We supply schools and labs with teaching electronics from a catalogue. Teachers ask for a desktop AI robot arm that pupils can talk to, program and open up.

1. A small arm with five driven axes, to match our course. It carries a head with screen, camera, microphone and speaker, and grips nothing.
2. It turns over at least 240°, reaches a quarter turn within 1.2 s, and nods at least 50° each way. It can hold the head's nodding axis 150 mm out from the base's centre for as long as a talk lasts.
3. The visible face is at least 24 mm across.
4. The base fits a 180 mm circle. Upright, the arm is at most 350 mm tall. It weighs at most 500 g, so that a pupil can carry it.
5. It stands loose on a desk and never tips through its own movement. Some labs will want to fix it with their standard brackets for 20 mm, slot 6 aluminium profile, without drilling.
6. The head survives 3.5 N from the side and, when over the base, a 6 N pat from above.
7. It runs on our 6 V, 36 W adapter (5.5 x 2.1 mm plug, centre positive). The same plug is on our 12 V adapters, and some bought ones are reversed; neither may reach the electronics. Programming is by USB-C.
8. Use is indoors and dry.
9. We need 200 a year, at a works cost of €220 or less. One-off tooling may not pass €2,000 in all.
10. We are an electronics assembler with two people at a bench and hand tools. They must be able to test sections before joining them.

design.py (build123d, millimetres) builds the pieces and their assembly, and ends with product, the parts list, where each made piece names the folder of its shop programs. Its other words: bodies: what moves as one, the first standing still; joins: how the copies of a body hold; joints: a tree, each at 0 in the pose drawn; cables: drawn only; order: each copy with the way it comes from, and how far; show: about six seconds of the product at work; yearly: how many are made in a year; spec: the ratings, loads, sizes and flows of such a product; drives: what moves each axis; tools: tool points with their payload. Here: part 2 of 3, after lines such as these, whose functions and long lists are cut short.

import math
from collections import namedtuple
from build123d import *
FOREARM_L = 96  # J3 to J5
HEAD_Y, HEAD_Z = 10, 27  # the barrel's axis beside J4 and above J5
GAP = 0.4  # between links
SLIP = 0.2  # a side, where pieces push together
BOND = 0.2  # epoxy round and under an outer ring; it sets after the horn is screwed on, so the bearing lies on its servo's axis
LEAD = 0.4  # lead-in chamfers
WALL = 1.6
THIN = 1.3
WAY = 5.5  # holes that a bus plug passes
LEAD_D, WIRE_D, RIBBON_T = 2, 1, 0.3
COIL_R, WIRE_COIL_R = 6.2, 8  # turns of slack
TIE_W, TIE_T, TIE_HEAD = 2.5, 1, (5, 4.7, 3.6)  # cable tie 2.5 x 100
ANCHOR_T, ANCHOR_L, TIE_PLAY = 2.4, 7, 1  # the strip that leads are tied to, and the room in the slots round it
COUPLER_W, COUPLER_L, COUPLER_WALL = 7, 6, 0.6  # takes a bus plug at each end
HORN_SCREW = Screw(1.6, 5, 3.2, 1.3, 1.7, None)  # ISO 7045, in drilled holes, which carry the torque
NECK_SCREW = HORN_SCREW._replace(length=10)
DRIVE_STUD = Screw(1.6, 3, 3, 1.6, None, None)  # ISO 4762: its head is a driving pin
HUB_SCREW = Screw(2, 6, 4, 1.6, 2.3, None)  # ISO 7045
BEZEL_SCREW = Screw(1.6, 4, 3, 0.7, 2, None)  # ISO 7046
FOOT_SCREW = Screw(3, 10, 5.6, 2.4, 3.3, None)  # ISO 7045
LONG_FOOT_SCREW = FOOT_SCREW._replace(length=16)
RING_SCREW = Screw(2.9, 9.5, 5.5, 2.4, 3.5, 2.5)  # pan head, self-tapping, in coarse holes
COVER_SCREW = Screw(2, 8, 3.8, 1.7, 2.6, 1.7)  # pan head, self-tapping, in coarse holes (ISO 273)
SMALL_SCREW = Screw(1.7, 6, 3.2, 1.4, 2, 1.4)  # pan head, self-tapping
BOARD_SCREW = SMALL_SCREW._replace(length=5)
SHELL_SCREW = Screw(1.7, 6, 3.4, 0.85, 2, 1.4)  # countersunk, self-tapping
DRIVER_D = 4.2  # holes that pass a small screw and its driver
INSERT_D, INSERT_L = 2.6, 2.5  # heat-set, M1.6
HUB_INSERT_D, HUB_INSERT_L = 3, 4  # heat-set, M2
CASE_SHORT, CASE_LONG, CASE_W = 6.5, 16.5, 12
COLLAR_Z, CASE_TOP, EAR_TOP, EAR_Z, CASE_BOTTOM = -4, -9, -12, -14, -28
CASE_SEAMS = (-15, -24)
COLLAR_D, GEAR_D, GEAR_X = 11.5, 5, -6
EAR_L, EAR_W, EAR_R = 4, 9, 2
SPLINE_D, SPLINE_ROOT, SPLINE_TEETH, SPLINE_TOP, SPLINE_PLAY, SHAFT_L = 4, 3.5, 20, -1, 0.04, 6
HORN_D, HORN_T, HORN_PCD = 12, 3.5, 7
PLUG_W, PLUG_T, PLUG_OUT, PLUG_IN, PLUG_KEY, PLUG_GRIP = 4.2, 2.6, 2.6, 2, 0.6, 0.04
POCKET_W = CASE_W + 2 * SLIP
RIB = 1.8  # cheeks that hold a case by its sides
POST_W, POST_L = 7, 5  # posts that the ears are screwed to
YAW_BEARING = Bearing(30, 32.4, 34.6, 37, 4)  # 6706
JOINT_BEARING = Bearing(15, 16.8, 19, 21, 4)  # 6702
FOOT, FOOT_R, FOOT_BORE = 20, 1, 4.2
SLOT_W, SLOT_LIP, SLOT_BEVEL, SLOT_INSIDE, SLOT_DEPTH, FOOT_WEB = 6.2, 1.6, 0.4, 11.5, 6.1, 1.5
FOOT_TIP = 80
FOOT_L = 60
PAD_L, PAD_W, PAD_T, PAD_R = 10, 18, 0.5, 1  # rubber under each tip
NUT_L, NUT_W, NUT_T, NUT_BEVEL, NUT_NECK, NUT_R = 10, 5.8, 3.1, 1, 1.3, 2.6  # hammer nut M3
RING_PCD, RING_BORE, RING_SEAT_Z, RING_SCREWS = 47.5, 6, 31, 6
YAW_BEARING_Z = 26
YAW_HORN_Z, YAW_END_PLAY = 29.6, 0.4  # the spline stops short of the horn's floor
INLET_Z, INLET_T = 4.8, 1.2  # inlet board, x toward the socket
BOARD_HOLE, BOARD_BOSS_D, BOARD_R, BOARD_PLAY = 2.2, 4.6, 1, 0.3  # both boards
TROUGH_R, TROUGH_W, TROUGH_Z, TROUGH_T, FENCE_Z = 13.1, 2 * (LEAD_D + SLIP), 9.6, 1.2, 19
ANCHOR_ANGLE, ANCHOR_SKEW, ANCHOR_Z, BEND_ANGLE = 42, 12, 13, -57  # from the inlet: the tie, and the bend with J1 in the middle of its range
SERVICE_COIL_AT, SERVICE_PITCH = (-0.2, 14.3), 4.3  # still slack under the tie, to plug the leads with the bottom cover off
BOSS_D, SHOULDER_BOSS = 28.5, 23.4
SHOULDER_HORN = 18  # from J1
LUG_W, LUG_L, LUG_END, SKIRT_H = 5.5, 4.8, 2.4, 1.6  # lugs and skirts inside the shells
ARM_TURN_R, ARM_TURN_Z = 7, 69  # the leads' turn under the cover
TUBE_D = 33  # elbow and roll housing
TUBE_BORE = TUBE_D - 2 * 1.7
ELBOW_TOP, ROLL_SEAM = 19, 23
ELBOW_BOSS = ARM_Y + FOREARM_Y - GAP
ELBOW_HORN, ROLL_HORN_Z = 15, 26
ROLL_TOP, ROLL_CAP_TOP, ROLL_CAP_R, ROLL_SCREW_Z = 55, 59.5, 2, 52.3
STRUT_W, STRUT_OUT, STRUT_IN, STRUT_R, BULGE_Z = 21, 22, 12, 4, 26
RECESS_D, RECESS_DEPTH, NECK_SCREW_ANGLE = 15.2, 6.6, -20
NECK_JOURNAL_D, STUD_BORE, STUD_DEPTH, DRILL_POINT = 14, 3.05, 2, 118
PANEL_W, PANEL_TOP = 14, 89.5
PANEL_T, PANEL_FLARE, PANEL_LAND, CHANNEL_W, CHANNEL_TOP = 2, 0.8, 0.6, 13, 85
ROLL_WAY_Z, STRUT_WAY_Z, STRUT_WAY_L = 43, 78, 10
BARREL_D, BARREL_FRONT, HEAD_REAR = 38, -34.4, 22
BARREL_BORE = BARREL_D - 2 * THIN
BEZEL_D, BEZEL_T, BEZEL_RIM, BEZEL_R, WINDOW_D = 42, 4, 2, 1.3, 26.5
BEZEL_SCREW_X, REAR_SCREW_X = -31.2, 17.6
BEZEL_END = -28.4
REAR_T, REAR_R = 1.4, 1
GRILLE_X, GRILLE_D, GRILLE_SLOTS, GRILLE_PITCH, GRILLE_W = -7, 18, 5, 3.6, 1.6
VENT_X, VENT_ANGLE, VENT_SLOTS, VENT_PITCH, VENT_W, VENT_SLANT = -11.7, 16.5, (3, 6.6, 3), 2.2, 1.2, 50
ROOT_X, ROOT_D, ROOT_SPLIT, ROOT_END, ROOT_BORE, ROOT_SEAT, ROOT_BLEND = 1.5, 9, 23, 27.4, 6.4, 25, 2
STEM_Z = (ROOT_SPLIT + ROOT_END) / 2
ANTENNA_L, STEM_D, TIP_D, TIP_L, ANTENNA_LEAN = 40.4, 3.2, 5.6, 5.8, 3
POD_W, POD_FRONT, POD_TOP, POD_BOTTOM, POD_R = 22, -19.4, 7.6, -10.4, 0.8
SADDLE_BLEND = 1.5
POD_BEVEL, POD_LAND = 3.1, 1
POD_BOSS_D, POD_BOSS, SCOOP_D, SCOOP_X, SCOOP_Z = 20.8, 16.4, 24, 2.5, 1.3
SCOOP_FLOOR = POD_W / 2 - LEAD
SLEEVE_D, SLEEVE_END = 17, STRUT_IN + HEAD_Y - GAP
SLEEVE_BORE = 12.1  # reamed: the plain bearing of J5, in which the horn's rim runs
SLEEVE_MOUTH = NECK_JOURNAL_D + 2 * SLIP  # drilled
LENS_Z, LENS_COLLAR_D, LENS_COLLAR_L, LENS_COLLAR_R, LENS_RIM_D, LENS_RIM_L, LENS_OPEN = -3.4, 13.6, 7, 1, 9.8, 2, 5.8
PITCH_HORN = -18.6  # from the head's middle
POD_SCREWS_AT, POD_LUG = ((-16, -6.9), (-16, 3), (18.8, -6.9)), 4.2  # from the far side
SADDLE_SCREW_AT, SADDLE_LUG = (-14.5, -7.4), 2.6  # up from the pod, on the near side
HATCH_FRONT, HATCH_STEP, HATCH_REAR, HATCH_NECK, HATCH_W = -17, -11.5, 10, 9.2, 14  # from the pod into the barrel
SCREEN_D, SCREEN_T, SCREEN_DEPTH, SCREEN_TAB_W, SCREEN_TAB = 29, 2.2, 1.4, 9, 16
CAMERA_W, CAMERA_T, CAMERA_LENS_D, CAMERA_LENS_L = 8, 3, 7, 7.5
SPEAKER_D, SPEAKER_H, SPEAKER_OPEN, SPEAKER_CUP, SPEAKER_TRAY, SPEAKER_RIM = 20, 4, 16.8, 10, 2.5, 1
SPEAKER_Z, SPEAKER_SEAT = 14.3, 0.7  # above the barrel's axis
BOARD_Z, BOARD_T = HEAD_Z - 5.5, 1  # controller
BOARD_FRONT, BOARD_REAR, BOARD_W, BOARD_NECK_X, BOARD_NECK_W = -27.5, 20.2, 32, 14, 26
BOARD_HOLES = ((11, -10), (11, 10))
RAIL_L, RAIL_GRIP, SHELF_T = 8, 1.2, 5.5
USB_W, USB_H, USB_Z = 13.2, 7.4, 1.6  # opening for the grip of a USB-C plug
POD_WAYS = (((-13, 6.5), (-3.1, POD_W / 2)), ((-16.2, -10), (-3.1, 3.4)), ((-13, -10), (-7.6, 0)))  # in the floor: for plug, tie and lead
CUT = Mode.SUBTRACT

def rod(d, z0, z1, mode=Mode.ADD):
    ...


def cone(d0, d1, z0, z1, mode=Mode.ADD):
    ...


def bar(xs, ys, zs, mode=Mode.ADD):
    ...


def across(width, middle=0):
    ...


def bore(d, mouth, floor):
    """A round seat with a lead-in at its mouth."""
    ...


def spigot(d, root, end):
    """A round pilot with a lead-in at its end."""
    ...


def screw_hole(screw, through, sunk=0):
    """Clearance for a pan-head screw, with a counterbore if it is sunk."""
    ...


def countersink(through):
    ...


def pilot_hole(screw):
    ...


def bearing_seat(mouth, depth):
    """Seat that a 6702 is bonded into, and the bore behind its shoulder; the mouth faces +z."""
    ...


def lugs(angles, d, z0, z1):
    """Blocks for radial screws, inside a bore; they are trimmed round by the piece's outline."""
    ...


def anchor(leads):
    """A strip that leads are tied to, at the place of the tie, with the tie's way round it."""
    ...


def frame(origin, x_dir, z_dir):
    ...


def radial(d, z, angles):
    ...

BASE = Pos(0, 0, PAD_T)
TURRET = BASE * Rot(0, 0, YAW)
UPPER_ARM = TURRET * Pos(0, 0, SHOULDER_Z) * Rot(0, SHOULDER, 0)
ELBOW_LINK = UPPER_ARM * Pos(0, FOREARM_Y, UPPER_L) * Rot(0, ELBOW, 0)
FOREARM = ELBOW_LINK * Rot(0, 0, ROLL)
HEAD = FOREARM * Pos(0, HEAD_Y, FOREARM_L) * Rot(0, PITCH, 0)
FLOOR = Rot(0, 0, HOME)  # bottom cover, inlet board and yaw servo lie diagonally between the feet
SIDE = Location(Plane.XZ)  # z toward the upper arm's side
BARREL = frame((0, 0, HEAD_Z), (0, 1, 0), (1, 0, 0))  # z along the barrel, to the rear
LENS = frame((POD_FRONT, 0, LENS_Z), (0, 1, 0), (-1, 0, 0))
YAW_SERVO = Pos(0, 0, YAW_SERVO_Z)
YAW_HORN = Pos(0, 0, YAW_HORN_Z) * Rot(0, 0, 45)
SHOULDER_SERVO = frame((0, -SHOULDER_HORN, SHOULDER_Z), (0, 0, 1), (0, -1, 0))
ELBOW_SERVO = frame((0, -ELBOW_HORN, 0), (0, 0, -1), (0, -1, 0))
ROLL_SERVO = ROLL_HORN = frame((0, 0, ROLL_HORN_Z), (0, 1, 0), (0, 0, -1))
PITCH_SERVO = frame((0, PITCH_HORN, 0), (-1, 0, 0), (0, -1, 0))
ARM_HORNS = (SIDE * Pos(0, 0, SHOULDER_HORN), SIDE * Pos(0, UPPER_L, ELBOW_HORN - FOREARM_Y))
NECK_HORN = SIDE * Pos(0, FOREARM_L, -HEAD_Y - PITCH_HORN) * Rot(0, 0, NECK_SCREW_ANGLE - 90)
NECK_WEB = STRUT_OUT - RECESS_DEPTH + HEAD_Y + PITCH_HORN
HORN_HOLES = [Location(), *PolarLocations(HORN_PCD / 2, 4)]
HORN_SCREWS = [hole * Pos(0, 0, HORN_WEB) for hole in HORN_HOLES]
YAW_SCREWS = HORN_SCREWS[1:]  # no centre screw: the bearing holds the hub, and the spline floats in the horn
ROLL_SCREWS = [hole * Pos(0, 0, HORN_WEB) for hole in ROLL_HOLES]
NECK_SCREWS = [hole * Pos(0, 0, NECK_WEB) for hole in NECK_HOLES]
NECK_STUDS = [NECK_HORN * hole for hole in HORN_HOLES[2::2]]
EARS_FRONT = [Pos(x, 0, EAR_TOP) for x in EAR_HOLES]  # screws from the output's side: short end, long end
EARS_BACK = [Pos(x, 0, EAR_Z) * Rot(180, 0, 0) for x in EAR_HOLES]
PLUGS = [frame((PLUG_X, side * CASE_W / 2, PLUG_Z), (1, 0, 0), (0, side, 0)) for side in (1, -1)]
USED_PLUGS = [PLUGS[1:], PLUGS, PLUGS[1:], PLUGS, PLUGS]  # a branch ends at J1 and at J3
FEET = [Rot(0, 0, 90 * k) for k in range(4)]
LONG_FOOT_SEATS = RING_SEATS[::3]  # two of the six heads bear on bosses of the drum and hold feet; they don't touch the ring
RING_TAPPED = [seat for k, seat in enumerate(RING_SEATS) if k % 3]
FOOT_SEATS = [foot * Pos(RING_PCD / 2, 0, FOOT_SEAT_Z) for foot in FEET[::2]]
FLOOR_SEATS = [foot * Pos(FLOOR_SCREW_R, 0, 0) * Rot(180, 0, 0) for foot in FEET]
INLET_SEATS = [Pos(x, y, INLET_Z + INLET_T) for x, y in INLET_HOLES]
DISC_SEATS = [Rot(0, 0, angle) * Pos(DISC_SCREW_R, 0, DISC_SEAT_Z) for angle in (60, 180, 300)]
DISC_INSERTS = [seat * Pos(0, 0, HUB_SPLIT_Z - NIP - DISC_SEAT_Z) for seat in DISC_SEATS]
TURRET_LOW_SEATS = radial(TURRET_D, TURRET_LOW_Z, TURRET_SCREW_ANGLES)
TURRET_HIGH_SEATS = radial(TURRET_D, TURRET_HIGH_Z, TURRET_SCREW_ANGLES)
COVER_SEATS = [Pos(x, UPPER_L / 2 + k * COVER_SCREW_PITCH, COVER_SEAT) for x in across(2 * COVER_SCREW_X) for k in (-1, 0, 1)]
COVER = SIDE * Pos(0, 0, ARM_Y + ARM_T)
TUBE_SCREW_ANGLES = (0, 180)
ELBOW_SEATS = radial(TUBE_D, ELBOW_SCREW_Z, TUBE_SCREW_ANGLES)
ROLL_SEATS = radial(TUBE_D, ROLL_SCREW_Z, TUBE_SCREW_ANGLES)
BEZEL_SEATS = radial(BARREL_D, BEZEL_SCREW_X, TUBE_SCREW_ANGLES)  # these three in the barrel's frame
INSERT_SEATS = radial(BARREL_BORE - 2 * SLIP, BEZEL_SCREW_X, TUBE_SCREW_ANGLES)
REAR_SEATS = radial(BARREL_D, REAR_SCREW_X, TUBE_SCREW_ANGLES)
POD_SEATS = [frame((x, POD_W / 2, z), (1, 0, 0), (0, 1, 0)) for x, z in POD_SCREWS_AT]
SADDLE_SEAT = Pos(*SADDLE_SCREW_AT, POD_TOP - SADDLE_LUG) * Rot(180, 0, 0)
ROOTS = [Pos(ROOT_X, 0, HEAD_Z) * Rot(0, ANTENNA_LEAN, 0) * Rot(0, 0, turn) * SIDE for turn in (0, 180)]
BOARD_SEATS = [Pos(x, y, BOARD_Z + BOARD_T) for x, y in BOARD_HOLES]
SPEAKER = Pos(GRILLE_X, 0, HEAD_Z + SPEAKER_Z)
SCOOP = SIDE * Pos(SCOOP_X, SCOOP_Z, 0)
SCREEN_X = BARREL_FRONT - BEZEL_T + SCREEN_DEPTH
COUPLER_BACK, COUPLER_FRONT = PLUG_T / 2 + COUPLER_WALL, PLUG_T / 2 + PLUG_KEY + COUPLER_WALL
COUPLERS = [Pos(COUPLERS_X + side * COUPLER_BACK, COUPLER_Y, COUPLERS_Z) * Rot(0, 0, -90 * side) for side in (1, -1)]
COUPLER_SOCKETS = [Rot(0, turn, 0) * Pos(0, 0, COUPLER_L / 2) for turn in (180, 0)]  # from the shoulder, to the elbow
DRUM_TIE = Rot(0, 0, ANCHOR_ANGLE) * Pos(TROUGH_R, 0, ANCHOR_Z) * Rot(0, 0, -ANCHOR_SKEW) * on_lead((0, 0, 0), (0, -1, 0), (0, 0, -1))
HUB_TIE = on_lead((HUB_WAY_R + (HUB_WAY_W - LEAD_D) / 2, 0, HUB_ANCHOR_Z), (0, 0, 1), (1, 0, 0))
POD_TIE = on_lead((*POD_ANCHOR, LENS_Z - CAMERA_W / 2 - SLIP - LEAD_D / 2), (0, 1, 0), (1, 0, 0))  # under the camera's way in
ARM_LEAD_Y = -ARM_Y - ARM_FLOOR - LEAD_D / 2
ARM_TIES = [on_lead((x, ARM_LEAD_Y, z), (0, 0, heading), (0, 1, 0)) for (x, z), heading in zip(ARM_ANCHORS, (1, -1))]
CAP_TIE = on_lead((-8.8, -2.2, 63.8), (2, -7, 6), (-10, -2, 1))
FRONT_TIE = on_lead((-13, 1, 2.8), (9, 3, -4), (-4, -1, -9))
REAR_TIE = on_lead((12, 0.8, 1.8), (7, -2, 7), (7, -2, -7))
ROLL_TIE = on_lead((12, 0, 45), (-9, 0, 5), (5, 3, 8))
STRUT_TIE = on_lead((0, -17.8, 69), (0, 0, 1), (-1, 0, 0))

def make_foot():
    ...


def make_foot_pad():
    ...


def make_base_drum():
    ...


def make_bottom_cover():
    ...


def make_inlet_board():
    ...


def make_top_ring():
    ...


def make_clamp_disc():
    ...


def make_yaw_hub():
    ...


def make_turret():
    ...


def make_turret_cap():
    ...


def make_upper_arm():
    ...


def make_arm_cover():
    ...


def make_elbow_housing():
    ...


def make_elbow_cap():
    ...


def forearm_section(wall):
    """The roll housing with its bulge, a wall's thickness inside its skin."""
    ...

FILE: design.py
def make_roll_housing():
    bottom = ROLL_SEAM + GAP
    shoulder = bottom + JOINT_BEARING.width + BOND + THIN
    with BuildPart() as housing:
        bar(across(STRUT_W), (-STRUT_OUT, 0), (BULGE_Z, ROLL_TOP))
        fillet(housing.edges().filter_by(lambda e: e.center().Z < ROLL_TOP and e.center().Y < 0), STRUT_R)
        spigot(TUBE_D, ROLL_TOP, bottom)
        extrude(Pos(0, 0, BULGE_Z + STRUT_R) * forearm_section(THIN), amount=ROLL_TOP, mode=CUT)
        bore(TUBE_BORE, ROLL_TOP, bottom + WALL)
        rod(JOINT_BEARING.d + 2 * (BOND + WALL), bottom, shoulder)
        with BuildPart():  # posts under the servo's ears
            bar(across(POST_W), (LEAD - STRUT_OUT, -CASE_LONG - SLIP), (BULGE_Z + STRUT_R, ROLL_HORN_Z - EAR_TOP))
            bar(across(POST_W), (CASE_SHORT + SLIP, TUBE_BORE / 2 + LEAD), (bottom + WALL, ROLL_HORN_Z - EAR_TOP))
            cone(JOINT_BEARING.outer, 2 * CASE_SHORT, shoulder, shoulder + JOINT_BEARING.outer / 2 - CASE_SHORT, CUT)
        with Locations(ROLL_SERVO):
            bearing_seat(ROLL_HORN_Z - bottom, shoulder - bottom)
        with Locations(*[ROLL_SERVO * ear for ear in EARS_BACK]):
            pilot_hole(SMALL_SCREW)
        with Locations(*radial(TUBE_D, ROLL_WAY_Z, [0])):
            bore(WAY, 0, -2 * WALL)
        with Locations(*ROLL_SEATS):
            countersink(2 * WALL)
    return housing.part


def dovetail(play):
    """Section of the strut's panel, or with play of its groove, whose mouth is then eased."""
    outer, inner = PANEL_W / 2 + play, PANEL_W / 2 + PANEL_FLARE + play
    with BuildSketch(Plane.XY.offset(ROLL_TOP)) as section:
        right = [(outer + play, -STRUT_OUT), (outer, PANEL_LAND - STRUT_OUT), (inner, PANEL_T - PANEL_LAND - STRUT_OUT), (inner, PANEL_T - STRUT_OUT)]
        Polygon(*right, *[(-x, y) for x, y in reversed(right)], align=None)
    return section.sketch


def make_neck_strut():
    plug_d = TUBE_BORE - 2 * SLIP
    with BuildPart() as strut:
        with BuildSketch(Plane.XZ.offset(STRUT_IN)):
            with Locations((0, FOREARM_L)):
                Circle(STRUT_W / 2)
                Rectangle(STRUT_W, FOREARM_L - ROLL_TOP, align=(Align.CENTER, Align.MAX))
        extrude(amount=STRUT_OUT - STRUT_IN)
        fillet(strut.edges().group_by(Axis.Y)[0].filter_by(lambda e: e.center().Z > ROLL_TOP), STRUT_R)
        with BuildPart() as cap:  # the roll housing's cap: solid, for it is the strut's root
            rod(TUBE_D, ROLL_TOP, ROLL_CAP_TOP)
            fillet(cap.edges().sort_by(Axis.Z)[-1], ROLL_CAP_R)
            spigot(plug_d, ROLL_TOP, ROLL_TOP - SKIRT_H)
            bar(across(POCKET_W + 2 * RIB), (-TUBE_D, 0), (0, ROLL_TOP), CUT)  # past the servo
        rod(plug_d - 2 * THIN, 0, ROLL_TOP, CUT)
        with BuildPart():
            lugs(TUBE_SCREW_ANGLES, plug_d, ROLL_SCREW_Z - LUG_END, ROLL_TOP)
            rod(plug_d, 0, ROLL_TOP, Mode.INTERSECT)
        bar(across(CHANNEL_W), (-STRUT_OUT, -STRUT_IN - WALL), (ROLL_TOP, CHANNEL_TOP), CUT)
        extrude(dovetail(SLIP), amount=PANEL_TOP - ROLL_TOP, mode=CUT)
        with BuildSketch(Plane.XZ.offset(STRUT_IN)):
            with Locations((0, STRUT_WAY_Z)):
                SlotOverall(STRUT_WAY_L, WAY, rotation=90)
        extrude(amount=WALL, mode=CUT)
        with Locations(NECK_HORN):
            spigot(NECK_JOURNAL_D, NECK_WEB, 0)
            rod(RECESS_D, NECK_WEB, STRUT_OUT, CUT)
        with Locations(*NECK_SCREWS):
            screw_hole(NECK_SCREW, NECK_WEB)
        with Locations(*NECK_STUDS):  # drilled, for the heads that drive the horn
            rod(STUD_BORE, 0, STUD_DEPTH, CUT)
            cone(STUD_BORE, 0, STUD_DEPTH, STUD_DEPTH + STUD_BORE / 2 / math.tan(math.radians(DRILL_POINT / 2)), CUT)
        with Locations(*ROLL_SEATS):
            pilot_hole(SHELL_SCREW)
    return strut.part


def make_strut_panel():
    with BuildPart() as panel:
        extrude(dovetail(0), amount=PANEL_TOP - ROLL_TOP)
        with Locations(NECK_HORN):
            rod(RECESS_D, NECK_WEB, STRUT_OUT, CUT)
    return panel.part


# ---------------------------------------------------------------- head
def pod_side(wall=0):
    """The pod seen from the side, or its room, which is open at the top."""
    front, rear, bottom = POD_FRONT + wall, HEAD_REAR - wall, POD_BOTTOM + wall
    slant = POD_BEVEL + wall * (math.sqrt(2) - 1)
    with BuildSketch(Plane.XZ) as side:
        Polygon((front, bottom), (rear, bottom), (rear, POD_TOP - slant), (rear - slant, POD_TOP), (front, POD_TOP), align=None)
    return side.sketch


def make_camera_pod():
    inside = POD_W / 2 - THIN
    with BuildPart() as pod:
        extrude(Pos(0, inside, 0) * pod_side(), amount=POD_W - THIN)
        fillet(pod.edges().filter_by(Axis.Z).group_by(Axis.Y)[0].sort_by(Axis.X)[0], POD_R)
        with Locations(SIDE):
            spigot(POD_BOSS_D - SLIP, 0, POD_BOSS)
            rod(SLEEVE_D, 0, SLEEVE_END)
        with BuildPart() as collar:
            with Locations(LENS):
                rod(LENS_COLLAR_D, 0, LENS_COLLAR_L)
                fillet(collar.edges().sort_by(Axis.X)[0], LENS_COLLAR_R)
                spigot(LENS_RIM_D, LENS_COLLAR_L, LENS_COLLAR_L + LENS_RIM_L)
        extrude(pod_side(THIN), amount=inside, both=True, mode=CUT)
        bar((0, HEAD_REAR - POD_BEVEL - POD_LAND), across(2 * inside), (0, POD_TOP), CUT)
        bar(across(POD_BOSS_D), (-POD_W / 2, 0), (POD_TOP, HEAD_Z), CUT)
        with Locations(PITCH_SERVO):
            for xs in ((CASE_SHORT + SLIP, CASE_SHORT + SLIP + EAR_L), (-CASE_LONG - SLIP, THIN - HEAD_REAR)):
                bar(xs, across(POST_W), (EAR_TOP, CASE_TOP + SLIP))
            rod(SLEEVE_BORE, CASE_TOP, 0, CUT)
            bore(SLEEVE_MOUTH, SLEEVE_END + PITCH_HORN, 0)  # the strut's journal lands here under a push
            cone(SLEEVE_MOUTH, 0, 0, -SLEEVE_MOUTH / 2 / math.tan(math.radians(DRILL_POINT / 2)), CUT)  # the drill's point leads the horn in
            with Locations((GEAR_X, 0)):
                rod(GEAR_D + 2 * SLIP, CASE_TOP, COLLAR_Z + SLIP, CUT)
        with Locations(*[PITCH_SERVO * ear for ear in EARS_BACK]):
            pilot_hole(SMALL_SCREW)
        with Locations(SADDLE_SEAT):  # lug in the corner, and the driver's way through the floor
            bar((POD_FRONT - SADDLE_SCREW_AT[0], LUG_W / 2), across(LUG_W - SLIP), (0, -SADDLE_LUG))
            screw_hole(SMALL_SCREW, SADDLE_LUG)
            rod(DRIVER_D, 0, POD_W, CUT)
        with Locations(*POD_SEATS):
            bar(across(POD_LUG + SLIP), across(POD_LUG + SLIP), (-THIN, -THIN - POST_L))
            pilot_hole(SHELL_SCREW)
        with Locations(LENS):
            rod(CAMERA_LENS_D + 2 * SLIP, 0, CAMERA_LENS_L + SLIP, CUT)
            bore(LENS_OPEN, LENS_COLLAR_L + LENS_RIM_L, 0)
            bar(across(CAMERA_W + 2 * SLIP), across(CAMERA_W + 2 * SLIP), (-THIN, 0), CUT)
        for xs, ys in POD_WAYS:  # the lead from the strut is plugged and tied from below, with the head shut
            bar(xs, ys, (POD_BOTTOM, POD_BOTTOM + THIN), CUT)
        with Locations(POD_TIE):  # a finger of the floor is its anchor
            bar((-LEAD_D / 2, POD_TIE.position.Z - POD_BOTTOM), (-ANCHOR_L, ANCHOR_L / 2), (LEAD_D / 2, LEAD_D / 2 + ANCHOR_T))
            anchor(1)
    return pod.part


def make_head_barrel():
    rear = HEAD_REAR - REAR_T
    with BuildPart() as barrel:
        with Locations(BARREL):
            rod(BARREL_D, BARREL_FRONT, rear)
        with Locations(*ROOTS):
            rod(ROOT_D, 0, ROOT_SPLIT)
        fillet(barrel.edges().filter_by(GeomType.BSPLINE), ROOT_BLEND)
        bar((POD_FRONT + POD_R, HEAD_REAR - POD_BEVEL), across(POD_W), (POD_TOP, HEAD_Z))  # the saddle, blended into the barrel, and its front
        fillet(barrel.edges(Select.LAST).filter_by(Axis.X).group_by(Axis.Z)[-1], SADDLE_BLEND)
        with BuildPart() as saddle:
            bar((POD_FRONT, 0), across(POD_W), (POD_TOP, HEAD_Z))
            fillet(saddle.edges().filter_by(Axis.Z).group_by(Axis.Y)[0].sort_by(Axis.X)[0], POD_R)
        extrude(Pos(0, POD_W / 2, 0) * pod_side(), amount=THIN)  # the pod's far wall
        with Locations(BARREL):
            bore(BARREL_BORE, BARREL_FRONT, 0)
            bore(BARREL_BORE, rear, 0)
        with BuildPart():  # seat of the speaker, rails of the board and the wall behind the scoop
            bar(across(SPEAKER_D + 2 * WALL, GRILLE_X), across(BARREL_D), (HEAD_Z + SPEAKER_Z - SPEAKER_SEAT, HEAD_Z + BARREL_D))
            with Locations(SPEAKER):
                bore(SPEAKER_D + 2 * SLIP, -SPEAKER_SEAT, 0)
                rod(SPEAKER_OPEN, 0, BARREL_D, CUT)
            rails = (BOARD_FRONT, BOARD_FRONT + RAIL_L)
            bar(rails, across(BARREL_D), (BOARD_Z - THIN, BOARD_Z + BOARD_T + GAP + THIN))
            bar(rails, across(BOARD_W - 2 * RAIL_GRIP), (0, HEAD_Z), CUT)
            bar(rails, across(BOARD_W + 2 * BOARD_PLAY), (BOARD_Z, BOARD_Z + BOARD_T + GAP), CUT)
            with Locations(SCOOP):
                spigot(SCOOP_D + 2 * THIN, BARREL_D, SCOOP_FLOOR - THIN)
            with Locations(BARREL):
                rod(BARREL_D - WALL, BARREL_FRONT, rear, Mode.INTERSECT)
        with Locations(SPEAKER):
            rod(SPEAKER_D + 2 * SLIP, -SPEAKER_SEAT, 0, CUT)
        with BuildSketch(Plane.XY.offset(HEAD_Z + SPEAKER_Z)):
            with Locations((GRILLE_X, 0)):
                with GridLocations(GRILLE_PITCH, 0, GRILLE_SLOTS, 1):
                    Rectangle(GRILLE_W, GRILLE_D)
                Circle(GRILLE_D / 2, mode=Mode.INTERSECT)
        extrude(amount=BARREL_D / 2, mode=CUT)
        with BuildSketch(Plane(Pos(VENT_X, 0, HEAD_Z) * Rot(VENT_ANGLE, 0, 0) * SIDE)):  # microphone
            for k, length in enumerate(VENT_SLOTS, -1):
                with Locations(Rot(0, 0, VENT_SLANT) * Pos(0, k * VENT_PITCH)):
                    SlotOverall(length, VENT_W)
        extrude(amount=BARREL_D, mode=CUT)
        with Locations(SCOOP):  # scoop over the pod's boss
            rod(SCOOP_D, SCOOP_FLOOR, BARREL_D, CUT)
        for front, width in ((HATCH_FRONT, HATCH_NECK), (HATCH_STEP, HATCH_W)):
            bar((front, HATCH_REAR), across(width), (POD_TOP, HEAD_Z - BARREL_D / 4), CUT)
        with Locations(*[BARREL * seat for seat in BEZEL_SEATS + REAR_SEATS], *POD_SEATS):
            countersink(WALL + LEAD)
        with Locations(*[root * Pos(0, 0, ROOT_SEAT) for root in ROOTS], SADDLE_SEAT):
            pilot_hole(SMALL_SCREW)
    return barrel.part


def make_bezel():  # in the barrel's frame
    front, end = BARREL_FRONT - BEZEL_T, BEZEL_END
    with BuildPart() as bezel:
        rod(BEZEL_D, front, front + BEZEL_RIM)
        cone(BEZEL_D, BARREL_D, front + BEZEL_RIM, BARREL_FRONT)  # it flares out of the barrel
        fillet(bezel.edges().filter_by(GeomType.CIRCLE).sort_by(Axis.Z)[:-1], BEZEL_R)
        spigot(BARREL_BORE - 2 * SLIP, BARREL_FRONT, end)
        bore(WINDOW_D, front, end)
        bore(SCREEN_D + 2 * SLIP, end, SCREEN_X)
        bar(across(SCREEN_TAB_W + 2 * SLIP), (-SCREEN_TAB - SLIP, 0), (SCREEN_X, BARREL_FRONT), CUT)  # clocks the screen
        bar(across(SCREEN_TAB_W + 2 * SLIP), (-BARREL_D, 0), (BARREL_FRONT, end), CUT)
        with Locations(*INSERT_SEATS):  # the spigot is too thin for a tapping screw
            rod(INSERT_D, SLIP, -2 * INSERT_L, CUT)
    return bezel.part


def make_rear_cap():
    plug_d, inside = BARREL_BORE - 2 * SLIP, HEAD_REAR - REAR_T
    with BuildPart() as cap:
        with Locations(BARREL):
            rod(BARREL_D, inside, HEAD_REAR)
            fillet(cap.edges().sort_by(Axis.X)[-1], REAR_R)
            spigot(plug_d, inside, inside - SKIRT_H)
            rod(plug_d - 2 * THIN, 0, inside, CUT)
        with BuildPart():
            for x, y in BOARD_HOLES:  # the board's shelf
                bar((x - BOARD_BOSS_D / 2, inside), across(BOARD_BOSS_D, y), (BOARD_Z - SHELF_T, BOARD_Z))
            with Locations(BARREL):
                lugs(TUBE_SCREW_ANGLES, plug_d, REAR_SCREW_X - LUG_END, inside)
                rod(plug_d, 0, inside, Mode.INTERSECT)
        with BuildSketch(Plane.YZ.offset(inside)):  # USB-C
            with Locations((0, BOARD_Z + BOARD_T + USB_Z)):
                RectangleRounded(USB_W, USB_H, USB_H / 3)
        extrude(amount=REAR_T, mode=CUT)
        with Locations(*BOARD_SEATS):
            pilot_hole(BOARD_SCREW)
        with Locations(*[BARREL * seat for seat in REAR_SEATS]):
            pilot_hole(SHELL_SCREW)
    return cap.part


def make_antenna():  # z along its screw, y along its stem
    with BuildPart() as antenna:
        rod(ROOT_D, ROOT_SPLIT, ROOT_END)
        chamfer(antenna.edges().sort_by(Axis.Z)[-1], LEAD)
        with Locations(frame((0, 0, STEM_Z), (1, 0, 0), (0, 1, 0))):
            rod(STEM_D, 0, ANTENNA_L)
            rod(TIP_D, ANTENNA_L - TIP_L, ANTENNA_L)
        rod(ROOT_BORE, ROOT_SEAT, ROOT_END, CUT)
        rod(SMALL_SCREW.hole, ROOT_SPLIT, ROOT_SEAT, CUT)
    return antenna.part


def make_controller_board():
    with BuildPart() as board:
        with BuildSketch() as outline:
            with Locations((BOARD_FRONT, 0)):
                Rectangle(BOARD_NECK_X - BOARD_FRONT, BOARD_W, align=(Align.MIN, Align.CENTER))
                Rectangle(BOARD_REAR - BOARD_FRONT, BOARD_NECK_W, align=(Align.MIN, Align.CENTER))
            fillet(outline.vertices(), BOARD_R)
            with Locations(*BOARD_HOLES):
                Circle(BOARD_HOLE / 2, mode=CUT)
        extrude(amount=BOARD_T)
    return board.part


# ---------------------------------------------------------------- bought
def make_servo_case():
    body = (-CASE_LONG, CASE_SHORT)
    with BuildPart() as case:
        bar(body, across(CASE_W), (CASE_BOTTOM, CASE_TOP))
        fillet(case.edges().filter_by(Axis.Z), 2 * GAP)
        for seam in CASE_SEAMS:
            with BuildSketch(Plane.XY.offset(seam)):
                with Locations((sum(body) / 2, 0)):
                    Rectangle(CASE_LONG + CASE_SHORT, CASE_W)
                    RectangleRounded(CASE_LONG + CASE_SHORT - LEAD, CASE_W - LEAD, LEAD, mode=CUT)
            extrude(amount=-SLIP, mode=CUT)
        with BuildSketch(Plane.XY.offset(EAR_Z)):
            with Locations((sum(body) / 2, 0)):
                RectangleRounded(CASE_LONG + CASE_SHORT + 2 * EAR_L, EAR_W, EAR_R)
        extrude(amount=EAR_TOP - EAR_Z)
        with Locations(*EARS_FRONT):
            screw_hole(SMALL_SCREW, EAR_TOP - EAR_Z)
        rod(COLLAR_D, CASE_TOP, COLLAR_Z)
        with Locations((GEAR_X, 0)):
            rod(GEAR_D, CASE_TOP, COLLAR_Z)
        rod(SPLINE_D + SLIP / 2, SPLINE_TOP - SHAFT_L, COLLAR_Z, CUT)
        with Locations(*PLUGS):
            plug_body(0, CUT)
    return case.part


def spline(play):
    with BuildSketch(Plane.XY.offset(-HORN_T)) as star:
        Polygon(*[Vector(((SPLINE_ROOT if k % 2 else SPLINE_D) + play) / 2, 0).rotate(Axis.Z, 180 / SPLINE_TEETH * k) for k in range(2 * SPLINE_TEETH)], align=None)
    return star.sketch


def make_servo_output():
    with BuildPart() as output:
        rod(SPLINE_D, SPLINE_TOP - SHAFT_L, -HORN_T)
        extrude(spline(0), amount=HORN_T + SPLINE_TOP)
        rod(HORN_SCREW.d, SPLINE_TOP, -HORN_SCREW.length, CUT)
    return output.part


def make_horn():
    with BuildPart() as horn:
        rod(HORN_D, -HORN_T, 0)
        chamfer(horn.edges().filter_by(GeomType.CIRCLE), GAP)
        extrude(spline(SPLINE_PLAY), amount=HORN_T + SPLINE_TOP, mode=CUT)
        rod(HORN_SCREW.hole, -HORN_T, 0, CUT)
        with Locations(*HORN_HOLES[1:]):
            rod(HORN_SCREW.d, -HORN_T, 0, CUT)
    return horn.part


def plug_body(out, mode=Mode.ADD):
    bar(across(PLUG_W + PLUG_GRIP * (mode != CUT)), across(PLUG_T), (-PLUG_IN, out), mode)
    bar(across(2 * PLUG_KEY), (0, PLUG_T / 2 + PLUG_KEY), (-PLUG_IN, out), mode)


def make_bus_plug():
    with BuildPart() as plug:
        plug_body(PLUG_OUT)
    return plug.part


def make_coupler():
    with BuildPart() as coupler:
        bar(across(COUPLER_W), (-COUPLER_BACK, COUPLER_FRONT), across(COUPLER_L))
        with Locations(*COUPLER_SOCKETS):
            plug_body(0, CUT)
    return coupler.part


def make_bearing_ring(inside, outside, width):
    with BuildPart() as ring:
        rod(outside, 0, width)
        rod(inside, 0, width, CUT)
        chamfer(ring.edges().filter_by(GeomType.CIRCLE), SLIP / 2)
    return ring.part

def make_slot_nut():
    with BuildPart() as nut:
        bar(across(NUT_W), across(NUT_L), (-NUT_T, NUT_NECK))
        chamfer(nut.edges().filter_by(Axis.X).group_by(Axis.Z)[0], NUT_BEVEL)
        with BuildPart(mode=Mode.INTERSECT):
            for length, height in ((NUT_L, -NUT_T), (NUT_W, NUT_NECK)):  # head and neck, each with two round corners
                with BuildSketch() as plan:
                    Rectangle(NUT_W, length)
                    fillet([corner for corner in plan.vertices() if corner.X * corner.Y > 0], NUT_R)
                extrude(amount=height)
        rod(FOOT_SCREW.d, -NUT_T, NUT_NECK, CUT)
    return nut.part


def make_insert(d, length, screw):
    with BuildPart() as insert:
        rod(d, 0, -length)
        rod(screw.d, 0, -length, CUT)
    return insert.part


def make_cable_tie(leads=1, floor=0):
    """A tie closed round leads that lie side by side along y, and round a strip of floor at +z."""
    r, width, height = LEAD_D / 2, leads * LEAD_D, LEAD_D + floor
    with BuildPart() as tie:
        with BuildSketch(Plane.XZ):
            with Locations((0, floor / 2)):
                RectangleRounded(width + 2 * TIE_T, height + 2 * TIE_T, r + TIE_T - SLIP)
                if floor:
                    Rectangle(width, height, mode=CUT)
                else:
                    RectangleRounded(width, height, r - SLIP, mode=CUT)
        extrude(amount=TIE_W / 2, both=True)
        with Locations((-r, 0, -r - TIE_HEAD[2] / 2)):
            Box(*TIE_HEAD)
    return tie.part


def make_drive_stud():
    with BuildPart() as stud:
        rod(DRIVE_STUD.head_d, 0, DRIVE_STUD.head_h)
        rod(DRIVE_STUD.d, 0, -DRIVE_STUD.length)
        with BuildSketch(Plane.XY.offset(DRIVE_STUD.head_h)):
            RegularPolygon(DRIVE_STUD.head_d / 4, 6, major_radius=False)
        extrude(amount=-DRIVE_STUD.head_h / 2, mode=CUT)
    return stud.part


def make_screw(screw, countersunk=False):
    top = 0 if countersunk else screw.head_h
    with BuildPart() as bolt:
        if countersunk:
            cone(screw.head_d, screw.d, 0, -screw.head_h)
        else:
            rod(screw.head_d, 0, top)
            fillet(bolt.edges().sort_by(Axis.Z)[-1], top / 2)
        point = 0.8 * screw.d if screw.pilot else 0.12 * screw.d
        rod(screw.d, 0, point - screw.length)
        cone(screw.d, screw.d * (0.2 if screw.pilot else 0.76), point - screw.length, -screw.length)
        with PolarLocations(0, 2, angular_range=180):  # cross recess
            bar(across(screw.head_d / 2), across(screw.d / 4), (top - screw.head_h / 2, top), CUT)
    return bolt.part


def make_screen():  # in the barrel's frame
    with BuildPart() as screen:
        rod(SCREEN_D, 0, SCREEN_T)
        bar(across(SCREEN_TAB_W), (-SCREEN_TAB, 0), (0, SCREEN_T))
    return screen.part


def make_camera():
    with BuildPart() as camera:
        bar(across(CAMERA_W), across(CAMERA_W), (-CAMERA_T, 0))
        rod(CAMERA_LENS_D, 0, CAMERA_LENS_L)
        cone(CAMERA_LENS_D - WALL, CAMERA_LENS_D / 3, CAMERA_LENS_L, CAMERA_LENS_L - 2 * LEAD, CUT)
    return camera.part


def make_speaker():
    with BuildPart() as speaker:
        rod(SPEAKER_D, -SPEAKER_RIM, 0)
        cone(SPEAKER_OPEN, SPEAKER_OPEN - WALL, -SPEAKER_RIM, -SPEAKER_TRAY)
        rod(SPEAKER_CUP, -SPEAKER_H, -SPEAKER_TRAY)
        cone(SPEAKER_OPEN, SPEAKER_CUP / 2, 0, -THIN, CUT)
    return speaker.part


if __name__ == "__main__":
    foot, pad, nut, antenna = make_foot(), make_foot_pad(), make_slot_nut(), make_antenna()
    case, output, horn, plug = make_servo_case(), make_servo_output(), make_horn(), make_bus_plug()
    inner = make_bearing_ring(JOINT_BEARING.bore, JOINT_BEARING.inner, JOINT_BEARING.width)
    outer = make_bearing_ring(JOINT_BEARING.outer, JOINT_BEARING.d, JOINT_BEARING.width)
    small, shell = make_screw(SMALL_SCREW), make_screw(SHELL_SCREW, countersunk=True)
    horn_screw, neck_screw, cover_screw, ring_screw = map(make_screw, (HORN_SCREW, NECK_SCREW, COVER_SCREW, RING_SCREW))
    foot_screw, long_foot_screw, board_screw = map(make_screw, (FOOT_SCREW, LONG_FOOT_SCREW, BOARD_SCREW))
    bezel_screw, hub_screw, stud = make_screw(BEZEL_SCREW, countersunk=True), make_screw(HUB_SCREW), make_drive_stud()
    insert, hub_insert = make_insert(INSERT_D, INSERT_L, BEZEL_SCREW), make_insert(HUB_INSERT_D, HUB_INSERT_L, HUB_SCREW)
    tie, pair_tie, anchor_tie, coupler = make_cable_tie(), make_cable_tie(2), make_cable_tie(2, ANCHOR_T), make_coupler()

    # J1 to J5
    servos = [BASE * FLOOR * YAW_SERVO, TURRET * SHOULDER_SERVO, ELBOW_LINK * ELBOW_SERVO, FOREARM * ROLL_SERVO, HEAD * PITCH_SERVO]
    horns = [TURRET * YAW_HORN, UPPER_ARM * ARM_HORNS[0], UPPER_ARM * ARM_HORNS[1], ELBOW_LINK * ROLL_HORN, FOREARM * NECK_HORN]
    outputs = [horns[0] * Pos(0, 0, -YAW_END_PLAY), *horns[1:]]
    ears = [EARS_FRONT, EARS_BACK[::-1], EARS_BACK, EARS_BACK, EARS_BACK]
    horn_screws = [YAW_SCREWS, HORN_SCREWS, HORN_SCREWS, ROLL_SCREWS]
    mouths = (SHOULDER_BOSS - SHOULDER_HORN, ELBOW_BOSS - ELBOW_HORN, ROLL_HORN_Z - ROLL_SEAM - GAP)
    bearings = [servo * Pos(0, 0, mouth - JOINT_BEARING.width) for servo, mouth in zip(servos[1:4], mouths)]

    assembly = Compound(children=[
        BASE * make_base_drum(),  # Base drum-1
        *[BASE * way * Pos(FOOT_TIP - FOOT_L, 0, FOOT / 2) * foot for way in FEET],  # Foot
        *[way * Pos(FOOT_TIP - PAD_L / 2, 0, 0) * pad for way in FEET],  # Foot pad
        *[BASE * way * Pos(RING_PCD / 2, 0, FOOT - SLOT_LIP) * nut for way in FEET],  # Slot nut
        *[BASE * seat * foot_screw for seat in FOOT_SEATS],  # Foot screw
        *[BASE * seat * long_foot_screw for seat in LONG_FOOT_SEATS],  # Long foot screw
        BASE * FLOOR * make_bottom_cover(),  # Bottom cover-1
        *[BASE * seat * shell for seat in FLOOR_SEATS],  # Bottom screw
        BASE * FLOOR * Pos(0, 0, INLET_Z) * make_inlet_board(),  # Inlet board-1
        *[BASE * FLOOR * seat * board_screw for seat in INLET_SEATS],  # Board screw
        BASE * make_top_ring(),  # Top ring-1
        *[BASE * seat * ring_screw for seat in RING_TAPPED],  # Ring screw
        BASE * Pos(0, 0, YAW_BEARING_Z) * make_bearing_ring(YAW_BEARING.outer, YAW_BEARING.d, YAW_BEARING.width),  # Yaw bearing outer ring-1
        BASE * Pos(0, 0, YAW_BEARING_Z) * make_bearing_ring(YAW_BEARING.bore, YAW_BEARING.inner, YAW_BEARING.width),  # Yaw bearing inner ring-1
        TURRET * make_clamp_disc(),  # Clamp disc-1
        TURRET * make_yaw_hub(),  # Yaw hub-1
        *[TURRET * seat * hub_insert for seat in DISC_INSERTS],  # Hub insert
        *[TURRET * seat * hub_screw for seat in DISC_SEATS],  # Hub screw
        TURRET * make_turret(),  # Turret-1
        TURRET * make_turret_cap(),  # Turret cap-1
        *[TURRET * seat * shell for seat in TURRET_LOW_SEATS + TURRET_HIGH_SEATS],  # Shell screw
        UPPER_ARM * make_upper_arm(),  # Upper arm-1
        UPPER_ARM * COVER * make_arm_cover(),  # Arm cover-1
        *[UPPER_ARM * COVER * seat * cover_screw for seat in COVER_SEATS],  # Cover screw
        ELBOW_LINK * make_elbow_housing(),  # Elbow housing-1
        ELBOW_LINK * make_elbow_cap(),  # Elbow cap-1
        *[ELBOW_LINK * seat * shell for seat in ELBOW_SEATS],  # Shell screw
        FOREARM * make_roll_housing(),  # Roll housing-1
        FOREARM * make_neck_strut(),  # Neck strut-1
        FOREARM * make_strut_panel(),  # Strut panel-1
        *[FOREARM * seat * shell for seat in ROLL_SEATS],  # Shell screw
        *[FOREARM * seat * neck_screw for seat in NECK_SCREWS],  # Neck screw
        *[FOREARM * seat * stud for seat in NECK_STUDS],  # Drive stud
        HEAD * make_camera_pod(),  # Camera pod-1
        HEAD * LENS * make_camera(),  # Camera-1
        HEAD * make_head_barrel(),  # Head barrel-1
        HEAD * SPEAKER * make_speaker(),  # Speaker-1
        HEAD * BARREL * make_bezel(),  # Bezel-1
        HEAD * BARREL * Pos(0, 0, SCREEN_X) * make_screen(),  # Screen-1
        HEAD * make_rear_cap(),  # Rear cap-1
        HEAD * Pos(0, 0, BOARD_Z) * make_controller_board(),  # Controller board-1
        *[HEAD * seat * board_screw for seat in BOARD_SEATS],  # Board screw
        *[HEAD * seat * shell for seat in POD_SEATS],  # Shell screw
        *[HEAD * BARREL * seat * shell for seat in REAR_SEATS],  # Shell screw
        *[HEAD * BARREL * seat * insert for seat in INSERT_SEATS],  # Insert
        *[HEAD * BARREL * seat * Pos(0, 0, -SLIP) * bezel_screw for seat in BEZEL_SEATS],  # Bezel screw
        HEAD * SADDLE_SEAT * small,  # Saddle screw-1
        *[HEAD * root * antenna for root in ROOTS],  # Antenna
        *[HEAD * root * Pos(0, 0, ROOT_SEAT) * small for root in ROOTS],  # Antenna screw
        *[servos[k] * case for k in (0, 3, 4)],  # Light servo case
        *[outputs[k] * output for k in (0, 3, 4)],  # Light servo output
        servos[1] * case,  # Shoulder servo case-1
        outputs[1] * output,  # Shoulder servo output-1
        servos[2] * case,  # Strong servo case-1
        outputs[2] * output,  # Strong servo output-1
        *[place * ear * small for place, pair in zip(servos, ears) for ear in pair],  # Servo screw
        *[place * socket * plug for place, sockets in zip(servos, USED_PLUGS) for socket in sockets],  # Bus plug
        *[UPPER_ARM * place * coupler for place in COUPLERS],  # Coupler
        *[UPPER_ARM * place * socket * plug for socket in COUPLER_SOCKETS for place in COUPLERS],  # Bus plug
        *[place * horn for place in horns],  # Horn
        *[place * seat * horn_screw for place, seats in zip(horns, horn_screws) for seat in seats],  # Horn screw
        *[place * outer for place in bearings],  # Joint bearing outer ring
        *[place * inner for place in bearings],  # Joint bearing inner ring
        *[place * tie for place in (ELBOW_LINK * REAR_TIE, FOREARM * ROLL_TIE, FOREARM * STRUT_TIE)],  # Cable tie
        *[place * pair_tie for place in (TURRET * CAP_TIE, ELBOW_LINK * FRONT_TIE)],  # Pair cable tie
        *[UPPER_ARM * place * anchor_tie for place in ARM_TIES],  # Anchor cable tie
        *[place * anchor_tie for place in (BASE * FLOOR * DRUM_TIE, TURRET * HUB_TIE)],  # Anchor cable tie
        HEAD * POD_TIE * make_cable_tie(1, ANCHOR_T),  # Pod cable tie-1
    ])


# ---------------------------------------------------------------- product
LINKS = {"base": BASE * FLOOR, "turret": TURRET, "upper arm": UPPER_ARM, "elbow": ELBOW_LINK, "forearm": FOREARM, "head": HEAD}
SILVER, DARK, PALE, WHITE = "#a9acaf plastic", "#4a4c4f plastic", "#cfd0d0 plastic", "#f4f4f2 plastic"
X, Y, Z = (1, 0, 0), (0, 1, 0), (0, 0, 1)
CASES = ["Light servo case-1", "Shoulder servo case-1", "Strong servo case-1", "Light servo case-2", "Light servo case-3"]


def point(link, at):
    return list((link * Pos(*at)).position)


def way(link, along):
    return list(((link * Pos(*along)).position - link.position).normalized())


def copies(name, first, last=None):
    return [f"{name}-{k}" for k in range(first, (last or first) + 1)]


def one(*names):
    return [f"{name}-1" for name in names]


def made(name, finish, material="PETG"):
    return {name: {"folder": name.lower().replace(" ", "_"), "material": material, "finish": finish}}


def tapped(d, pitch, at, z0, z1):
    return {"male": False, "d": d, "pitch": pitch, "from": [at.X, at.Y, z0], "to": [at.X, at.Y, z1]}


def servo_pieces(name, sold_as, material, grams):
    thread = tapped(HORN_SCREW.d, 0.35, Vector(), SPLINE_TOP, -HORN_SCREW.length)
    return {f"{name} case": {"bought": sold_as, "material": material, "finish": "black plastic", "grams": grams - 0.5},
            f"{name} output": {"bought": sold_as, "material": "steel", "finish": "steel", "grams": 0.5, "threads": [thread]}}


def bearing_pieces(name, sold_as, grams):
    return {f"{name} {ring} ring": {"bought": sold_as, "material": "bearing steel", "finish": "ground steel", "grams": grams * share} for ring, share in (("outer", 0.55), ("inner", 0.45))}


def hinge(name, on, moves, axis, pose, limit):
    link = HEAD * Pos(0, -HEAD_Y, 0) if moves == "head" else LINKS[moves]
    return {"name": name, "type": "hinge", "on": on, "moves": moves, "at": point(link, (0, 0, 0)), "axis": way(link, axis), "range": [-limit - pose, limit - pose]}


def drive(joint, servo, k, speed):
    peak = {"Light": 0.23, "Strong": 0.44, "Shoulder": 0.69}[servo]  # stall torque at 6 V; a third of it in steady use
    return {"joint": joint, "by": [f"{servo} servo case-{k}", f"{servo} servo output-{k}"], "rated": round(peak / 3, 3), "peak": peak, "speed": speed, "brake": False}


def put(names, link=BASE, along=Z, travel=45):
    return {"put": names, "from": way(link, along), "travel": travel}


def feed(name, link, *moves):
    """A copy's way in, as straight moves from its place outward."""
    return {"put": [name], "path": [[Vector(move).length * c for c in way(link, move)] for move in moves]}


def drive_in(name, first, link, seats):
    """Screws, each along its own axis."""
    return [put(copies(name, first + k), link * seat, Z, 16) for k, seat in enumerate(seats)]


def plug_in(first, servo, sockets=PLUGS):
    return [put(copies("Bus plug", first + k), servo * socket, Z, 6) for k, socket in enumerate(sockets)]


def servo(kind, k):
    return copies(f"{kind} servo case", k) + copies(f"{kind} servo output", k)


def bearing(k):
    return copies("Joint bearing outer ring", k) + copies("Joint bearing inner ring", k)


def cable(d, finish, *points):
    return {"d": d, "finish": finish, "through": [[body, point(LINKS[body], at), way(LINKS[body], along)] for body, at, along, *_ in points]}


def through(body, place, aside=X):
    """A cable's point at a place, along its y."""
    return body, tuple(place.position), way(place, Y), way(place, aside)


def beside(side, *points):
    """One of two leads that lie side by side; each point ends with the way across the pair."""
    return [(body, tuple(Vector(at) + Vector(aside).normalized() * side * LEAD_D / 2), along) for body, at, along, aside in points]


def coil(body, place, radius, angle, rise, step=30):
    """A cable's points along an arc about the z of a place, rising as it goes."""
    spots = [place * Rot(0, 0, turn) * Pos(radius, 0, rise * turn / angle) for turn in range(0, angle + 1, step)]
    return [(body, tuple(spot.position), way(spot, (0, radius * math.radians(angle), rise))) for spot in spots]


def fold(start, length, step=2.6):
    """A ribbon's slack under the controller: to the rear, back again and to the rear."""
    x, y, z = start
    legs = ((0, 0, X), (length, 0, X), (length + step / 2, 0.5, Z), (length, 1, FRONT), (0, 1, FRONT), (-step / 2, 1.5, Z), (0, 2, X))
    return [("head", (x + along, y, z + level * step), heading) for along, level, heading in legs]


def in_trough(radius, angle, z, slope):
    """A cable's point in the trough; at a slope of 0 it heads clockwise, at 180 back."""
    return through("base", Rot(0, 0, angle) * Pos(radius, 0, z) * Rot(180 - slope, 0, 0))


def up_the_hub(side, start, z, angle):
    """From the inlet board to the hub's tie. Only the part between the two ties moves; it is 3 mm or more longer than the far end of J1's range takes."""
    service = coil("base", Pos(*SERVICE_COIL_AT, z) * Rot(0, 0, start) * Rot(180, 0, 0), COIL_R, angle, -SERVICE_PITCH * angle / 360)
    radius, lower = TROUGH_R + side * LEAD_D / 2, TROUGH_Z + LEAD_D / 2
    run = [in_trough(radius, 20, ANCHOR_Z - SLIP, -10), in_trough(radius, BEND_ANGLE / 2, lower, 0)]
    bend = [in_trough(radius, BEND_ANGLE - math.degrees(COIL_R / radius * math.sin(math.radians(slope))), lower + COIL_R * (1 - math.cos(math.radians(slope))), slope)
            for slope in range(0, 181, 30)]
    entry = beside(side, ("base", (7.4, 15.8, 13.8), (5, -9, -2), (7, 2, -7)), through("base", DRUM_TIE))
    rise = beside(
        side, ("turret", (11, -6, 22.4), (3, 10, 0), (9, -2, -4)), ("turret", (11.6, -0.8, 24.4), (0, 7, 7), (8, 6, -3)),
        ("turret", (11.8, 1.4, 30.6), (1, -1, 8), (5, 9, 2)), through("turret", HUB_TIE))
    return service + entry + run + bend + rise


def in_coupler(side, end, along=Z):
    """Where a lead meets its plug at a coupler: end 0 is toward the shoulder."""
    return "upper arm", tuple((COUPLERS[side > 0] * COUPLER_SOCKETS[end] * Pos(0, 0, PLUG_OUT - LEAD)).position), along


def to_coupler(side):
    """From the turret's cap into the upper arm. Nothing slides: the slack hangs free behind the arm, 65 mm for the 38 that J2 takes."""
    return beside(
        side, through("turret", CAP_TIE, FRONT), ("turret", (-4.2, -6.4, 69.2), (7, -4, 6), (0, 8, 5)), ("turret", (5, -11, 71.4), (9, -4, 0), (4, 9, 2)),
        ("turret", (17, -9.8, 70.4), (8, 5, -2), (-5, 8, -2)), ("turret", (28, -12.6, 63.4), (2, -8, -6), (3, 6, -7)), ("turret", (21.4, -21.8, 60.4), (-9, -4, 3), (-4, 2, -9)),
        ("upper arm", (0.2, -24.8, 25.6), (-3, -7, 6), (-8, -1, -6)), through("upper arm", ARM_TIES[0]), ("upper arm", (-5.2, -27.6, 45.4), (-1, -2, 9), FRONT)
    ) + [in_coupler(side, 0, (-1 - side, -1, 6))]


def from_coupler(side):
    """From the upper arm into the elbow, with 114 mm of slack for the 100 that J3 takes."""
    drop = COUPLER_W / 2 - LEAD_D / 2
    turn = coil("upper arm", frame((0, ARM_LEAD_Y - drop, ARM_TURN_Z), FRONT, Y), ARM_TURN_R + side * LEAD_D / 2, 180, drop)
    return [in_coupler(side, 1, (side - 1, 0, 4))] + turn[:-1] + beside(
        side, through("upper arm", ARM_TIES[1]), ("upper arm", (6, -25.6, 56.2), (0, 1, -1), X), ("upper arm", (11, -13, 51), (6, 8, -3), (8, -6, 0)),
        ("upper arm", (19, -4, 42), (0, 3, -9), (8, -5, -2)), ("upper arm", (12, -4, 31.8), (-2, -1, -1), (5, -5, -6)), ("upper arm", (0, -13, 33), (-6, -5, 6), (0, -1, -1)),
        ("upper arm", (-6, -17, 43), (-3, -1, 10), (-7, -7, -3)), ("upper arm", (-8.4, -15.6, 55), (-3, 3, 9), (-1, -1, 0)), ("upper arm", (-12, -9, 66), (-2, 5, 8), (-4, -8, 3)),
        ("elbow", (-15.2, 0.4, 3.8), (9, 2, -4), (2, -10, 0)), through("elbow", FRONT_TIE, FRONT))


def tie_on(*names):
    return {"put": list(names), "in_place": "tied"}


DOWN, NEAR, FRONT = (0, 0, -1), (0, -1, 0), (-1, 0, 0)

product = {
    "name": "Five-axis desktop companion arm",
    "yearly": 200,
    "pieces": {
        **made("Foot", "aluminium", "aluminium 6063-T6"), **made("Foot pad", "black rubber", "rubber"),
        **made("Base drum", SILVER), **made("Bottom cover", SILVER), **made("Top ring", SILVER),
        **made("Clamp disc", SILVER), **made("Yaw hub", SILVER), **made("Turret", SILVER), **made("Turret cap", SILVER),
        **made("Upper arm", SILVER), **made("Arm cover", SILVER), **made("Elbow housing", DARK), **made("Elbow cap", DARK),
        # Beyond the elbow, where weight counts most, the prints are ABS, which is a sixth lighter
        **made("Roll housing", PALE, "ABS"), **made("Neck strut", PALE, "ABS"), **made("Strut panel", PALE, "ABS"), **made("Camera pod", PALE, "ABS"),
        **made("Head barrel", WHITE, "ABS"), **made("Bezel", WHITE, "ABS"), **made("Rear cap", WHITE, "ABS"), **made("Antenna", WHITE, "ABS"),
        **made("Inlet board", "green", "FR4"), **made("Controller board", "green", "FR4"),
        **servo_pieces("Light servo", "micro serial bus servo 23 x 12 x 24, metal gears 300:1, 300 deg, 6 V, 0.23 N m", "pa6, glass-filled", 13),
        **servo_pieces("Strong servo", "micro serial bus servo 23 x 12 x 24, all metal, gears 300:1, magnetic encoder, 6 V, 0.44 N m", "aluminium", 20),
        # The 7 kg cm unit of the same case: its motor stalls at 1.2 A and 2.3 mN m, and 400:1 pass three quarters of that on
        **servo_pieces("Shoulder servo", "micro serial bus servo 23 x 12 x 24, all metal, coreless motor 1.2 A, steel gears 400:1, magnetic encoder, 6 V, 0.69 N m", "aluminium", 22),
        **bearing_pieces("Yaw bearing", "ball bearing 6706 ZZ, 30 x 37 x 4", 7.5),
        **bearing_pieces("Joint bearing", "ball bearing 6702 ZZ, 15 x 21 x 4", 3.3),
        "Horn": {"bought": "disc horn 12 mm, 20-tooth spline, 4 x M1.6", "material": "aluminium", "finish": "aluminium", "grams": 0.9,
                 "threads": [tapped(HORN_SCREW.d, 0.35, hole.position, 0, -HORN_T) for hole in HORN_HOLES[1:]]},
        "Bus plug": {"bought": "keyed 3-way plug of a bus lead, 1.2 mm pitch, 3 A", "material": "pa6", "finish": "white plastic", "grams": 0.1},
        "Coupler": {"bought": "in-line coupler for two keyed 3-way bus plugs, 1.2 mm pitch, 3 A", "material": "pa6", "finish": "white plastic", "grams": 0.25},
        "Screen": {"bought": "round colour display 240 x 240, 29 mm glass, SPI, 3.3 V, with ribbon and adhesive ring", "material": "glass", "finish": "black", "grams": 3},
        "Camera": {"bought": "camera module 8 x 8, OV2640, with 24-way ribbon", "material": "pc", "finish": "black plastic", "grams": 1},
        "Speaker": {"bought": "film-cone speaker 20 x 4 with leads and adhesive gasket, 8 ohm, 0.5 W", "material": "zinc steel", "finish": "zinc steel", "grams": 2.5},
        "Slot nut": {"bought": "hammer nut for profile 20, slot 6, M3, steel", "material": "mild steel", "finish": "zinc steel", "grams": 1.4,
                     "threads": [tapped(FOOT_SCREW.d, 0.5, Vector(), NUT_NECK, -NUT_T)]},
        "Foot screw": {"bought": "ISO7045 M3x10"},
        "Long foot screw": {"bought": "ISO7045 M3x16"},
        "Hub screw": {"bought": "ISO7045 M2x6"},
        "Drive stud": {"bought": "ISO4762 M1.6x3"},
        "Horn screw": {"bought": "ISO7045 M1.6x5"},
        "Neck screw": {"bought": "ISO7045 M1.6x10", "finish": "blackened steel"},
        "Bezel screw": {"bought": "countersunk screw ISO 7046 M1.6 x 4", "material": "mild steel", "finish": "blackened steel", "grams": 0.07,
                        "threads": [tapped(BEZEL_SCREW.d, 0.35, Vector(), -BEZEL_SCREW.head_h, -BEZEL_SCREW.length) | {"male": True}]},
        "Insert": {"bought": "INSERT M1.6x2.5"},
        "Hub insert": {"bought": "INSERT M2x4"},
        # One size of tie, drawn tight on one lead or two, with or without an anchor's strip
        **{name: {"bought": f"nylon tie, 2.5 wide, closed on {what}, 80 N", "material": "pa66", "finish": "black plastic", "grams": 0.1}
           for name, what in (("Cable tie", "one lead"), ("Pair cable tie", "two leads"), ("Anchor cable tie", "two leads and a floor"), ("Pod cable tie", "one lead and a floor"))},
        "Ring screw": {"bought": "TAPPING 2.9x9.5"},
        "Cover screw": {"bought": "TAPPING 2x8"},
        "Board screw": {"bought": "TAPPING 1.7x5", "finish": "blackened steel"},
        **{name: {"bought": "TAPPING 1.7x6", "finish": "blackened steel"} for name in ("Servo screw", "Saddle screw", "Antenna screw")},
        **{name: {"bought": "WOOD 1.7x6", "finish": "blackened steel"} for name in ("Shell screw", "Bottom screw")},
    },
    "bodies": {
        "base": one("Base drum"),
        "turret": one("Yaw hub", "Clamp disc", "Turret", "Turret cap", "Yaw bearing inner ring", "Light servo output", "Horn", "Shoulder servo case", "Joint bearing outer ring")
        + copies("Horn screw", 1, 4) + copies("Hub screw", 1, 3) + copies("Hub insert", 1, 3) + copies("Shell screw", 1, 8) + copies("Servo screw", 3, 4) + copies("Bus plug", 2, 3)
        + ["Pair cable tie-1", "Anchor cable tie-4"],
        "upper arm": one("Upper arm", "Arm cover", "Shoulder servo output", "Strong servo output") + copies("Cover screw", 1, 6) + copies("Horn", 2, 3)
        + copies("Horn screw", 5, 14) + copies("Joint bearing inner ring", 1, 2) + copies("Anchor cable tie", 1, 2) + copies("Coupler", 1, 2) + copies("Bus plug", 9, 12),
        "elbow": one("Elbow housing", "Elbow cap", "Cable tie", "Strong servo case") + ["Joint bearing outer ring-2", "Joint bearing inner ring-3", "Light servo output-2", "Horn-4", "Bus plug-4", "Pair cable tie-2"]
        + copies("Servo screw", 5, 6) + copies("Horn screw", 15, 18) + copies("Shell screw", 9, 10),
        "forearm": one("Roll housing", "Neck strut", "Strut panel") + ["Light servo case-2", "Joint bearing outer ring-3", "Light servo output-3", "Horn-5"]
        + copies("Servo screw", 7, 8) + copies("Shell screw", 11, 12) + copies("Neck screw", 1, 2) + copies("Drive stud", 1, 2) + copies("Bus plug", 5, 6) + copies("Cable tie", 2, 3),
        "head": one("Head barrel", "Camera pod", "Bezel", "Rear cap", "Screen", "Camera", "Speaker", "Controller board", "Saddle screw", "Pod cable tie") + ["Light servo case-3"]
        + copies("Antenna", 1, 2) + copies("Antenna screw", 1, 2) + copies("Board screw", 3, 4) + copies("Servo screw", 9, 10) + copies("Shell screw", 13, 17) + copies("Bus plug", 7, 8)
        + copies("Insert", 1, 2) + copies("Bezel screw", 1, 2),
    },
    "joins": [
        *[[f"Foot pad-{k}", f"Foot-{k}", "glue"] for k in range(1, 5)],
        *[[name, "Bezel-1", "press"] for name in copies("Insert", 1, 2)], *[[name, "Clamp disc-1", "press"] for name in copies("Hub insert", 1, 3)],
        ["Screen-1", "Bezel-1", "glue"], ["Camera-1", "Camera pod-1", "glue"], ["Speaker-1", "Head barrel-1", "glue"],
        ["Yaw bearing outer ring-1", "Base drum-1", "glue"], *[["Yaw bearing inner ring-1", half, "press"] for half in one("Yaw hub", "Clamp disc")],
        *[[f"Joint bearing outer ring-{k + 1}", housing, "glue"] for k, housing in enumerate(one("Turret", "Elbow housing", "Roll housing"))],
        *[[f"Joint bearing inner ring-{k + 1}", link, "press"] for k, link in enumerate(one("Upper arm", "Upper arm", "Elbow cap"))],
        # A plug is held by its friction lock and pulls out by hand
        *[[f"Bus plug-{k}", case, "press"] for k, case in enumerate([case for case, sockets in zip(CASES, USED_PLUGS) for _ in sockets] + 2 * copies("Coupler", 1, 2), 1)],
    ],
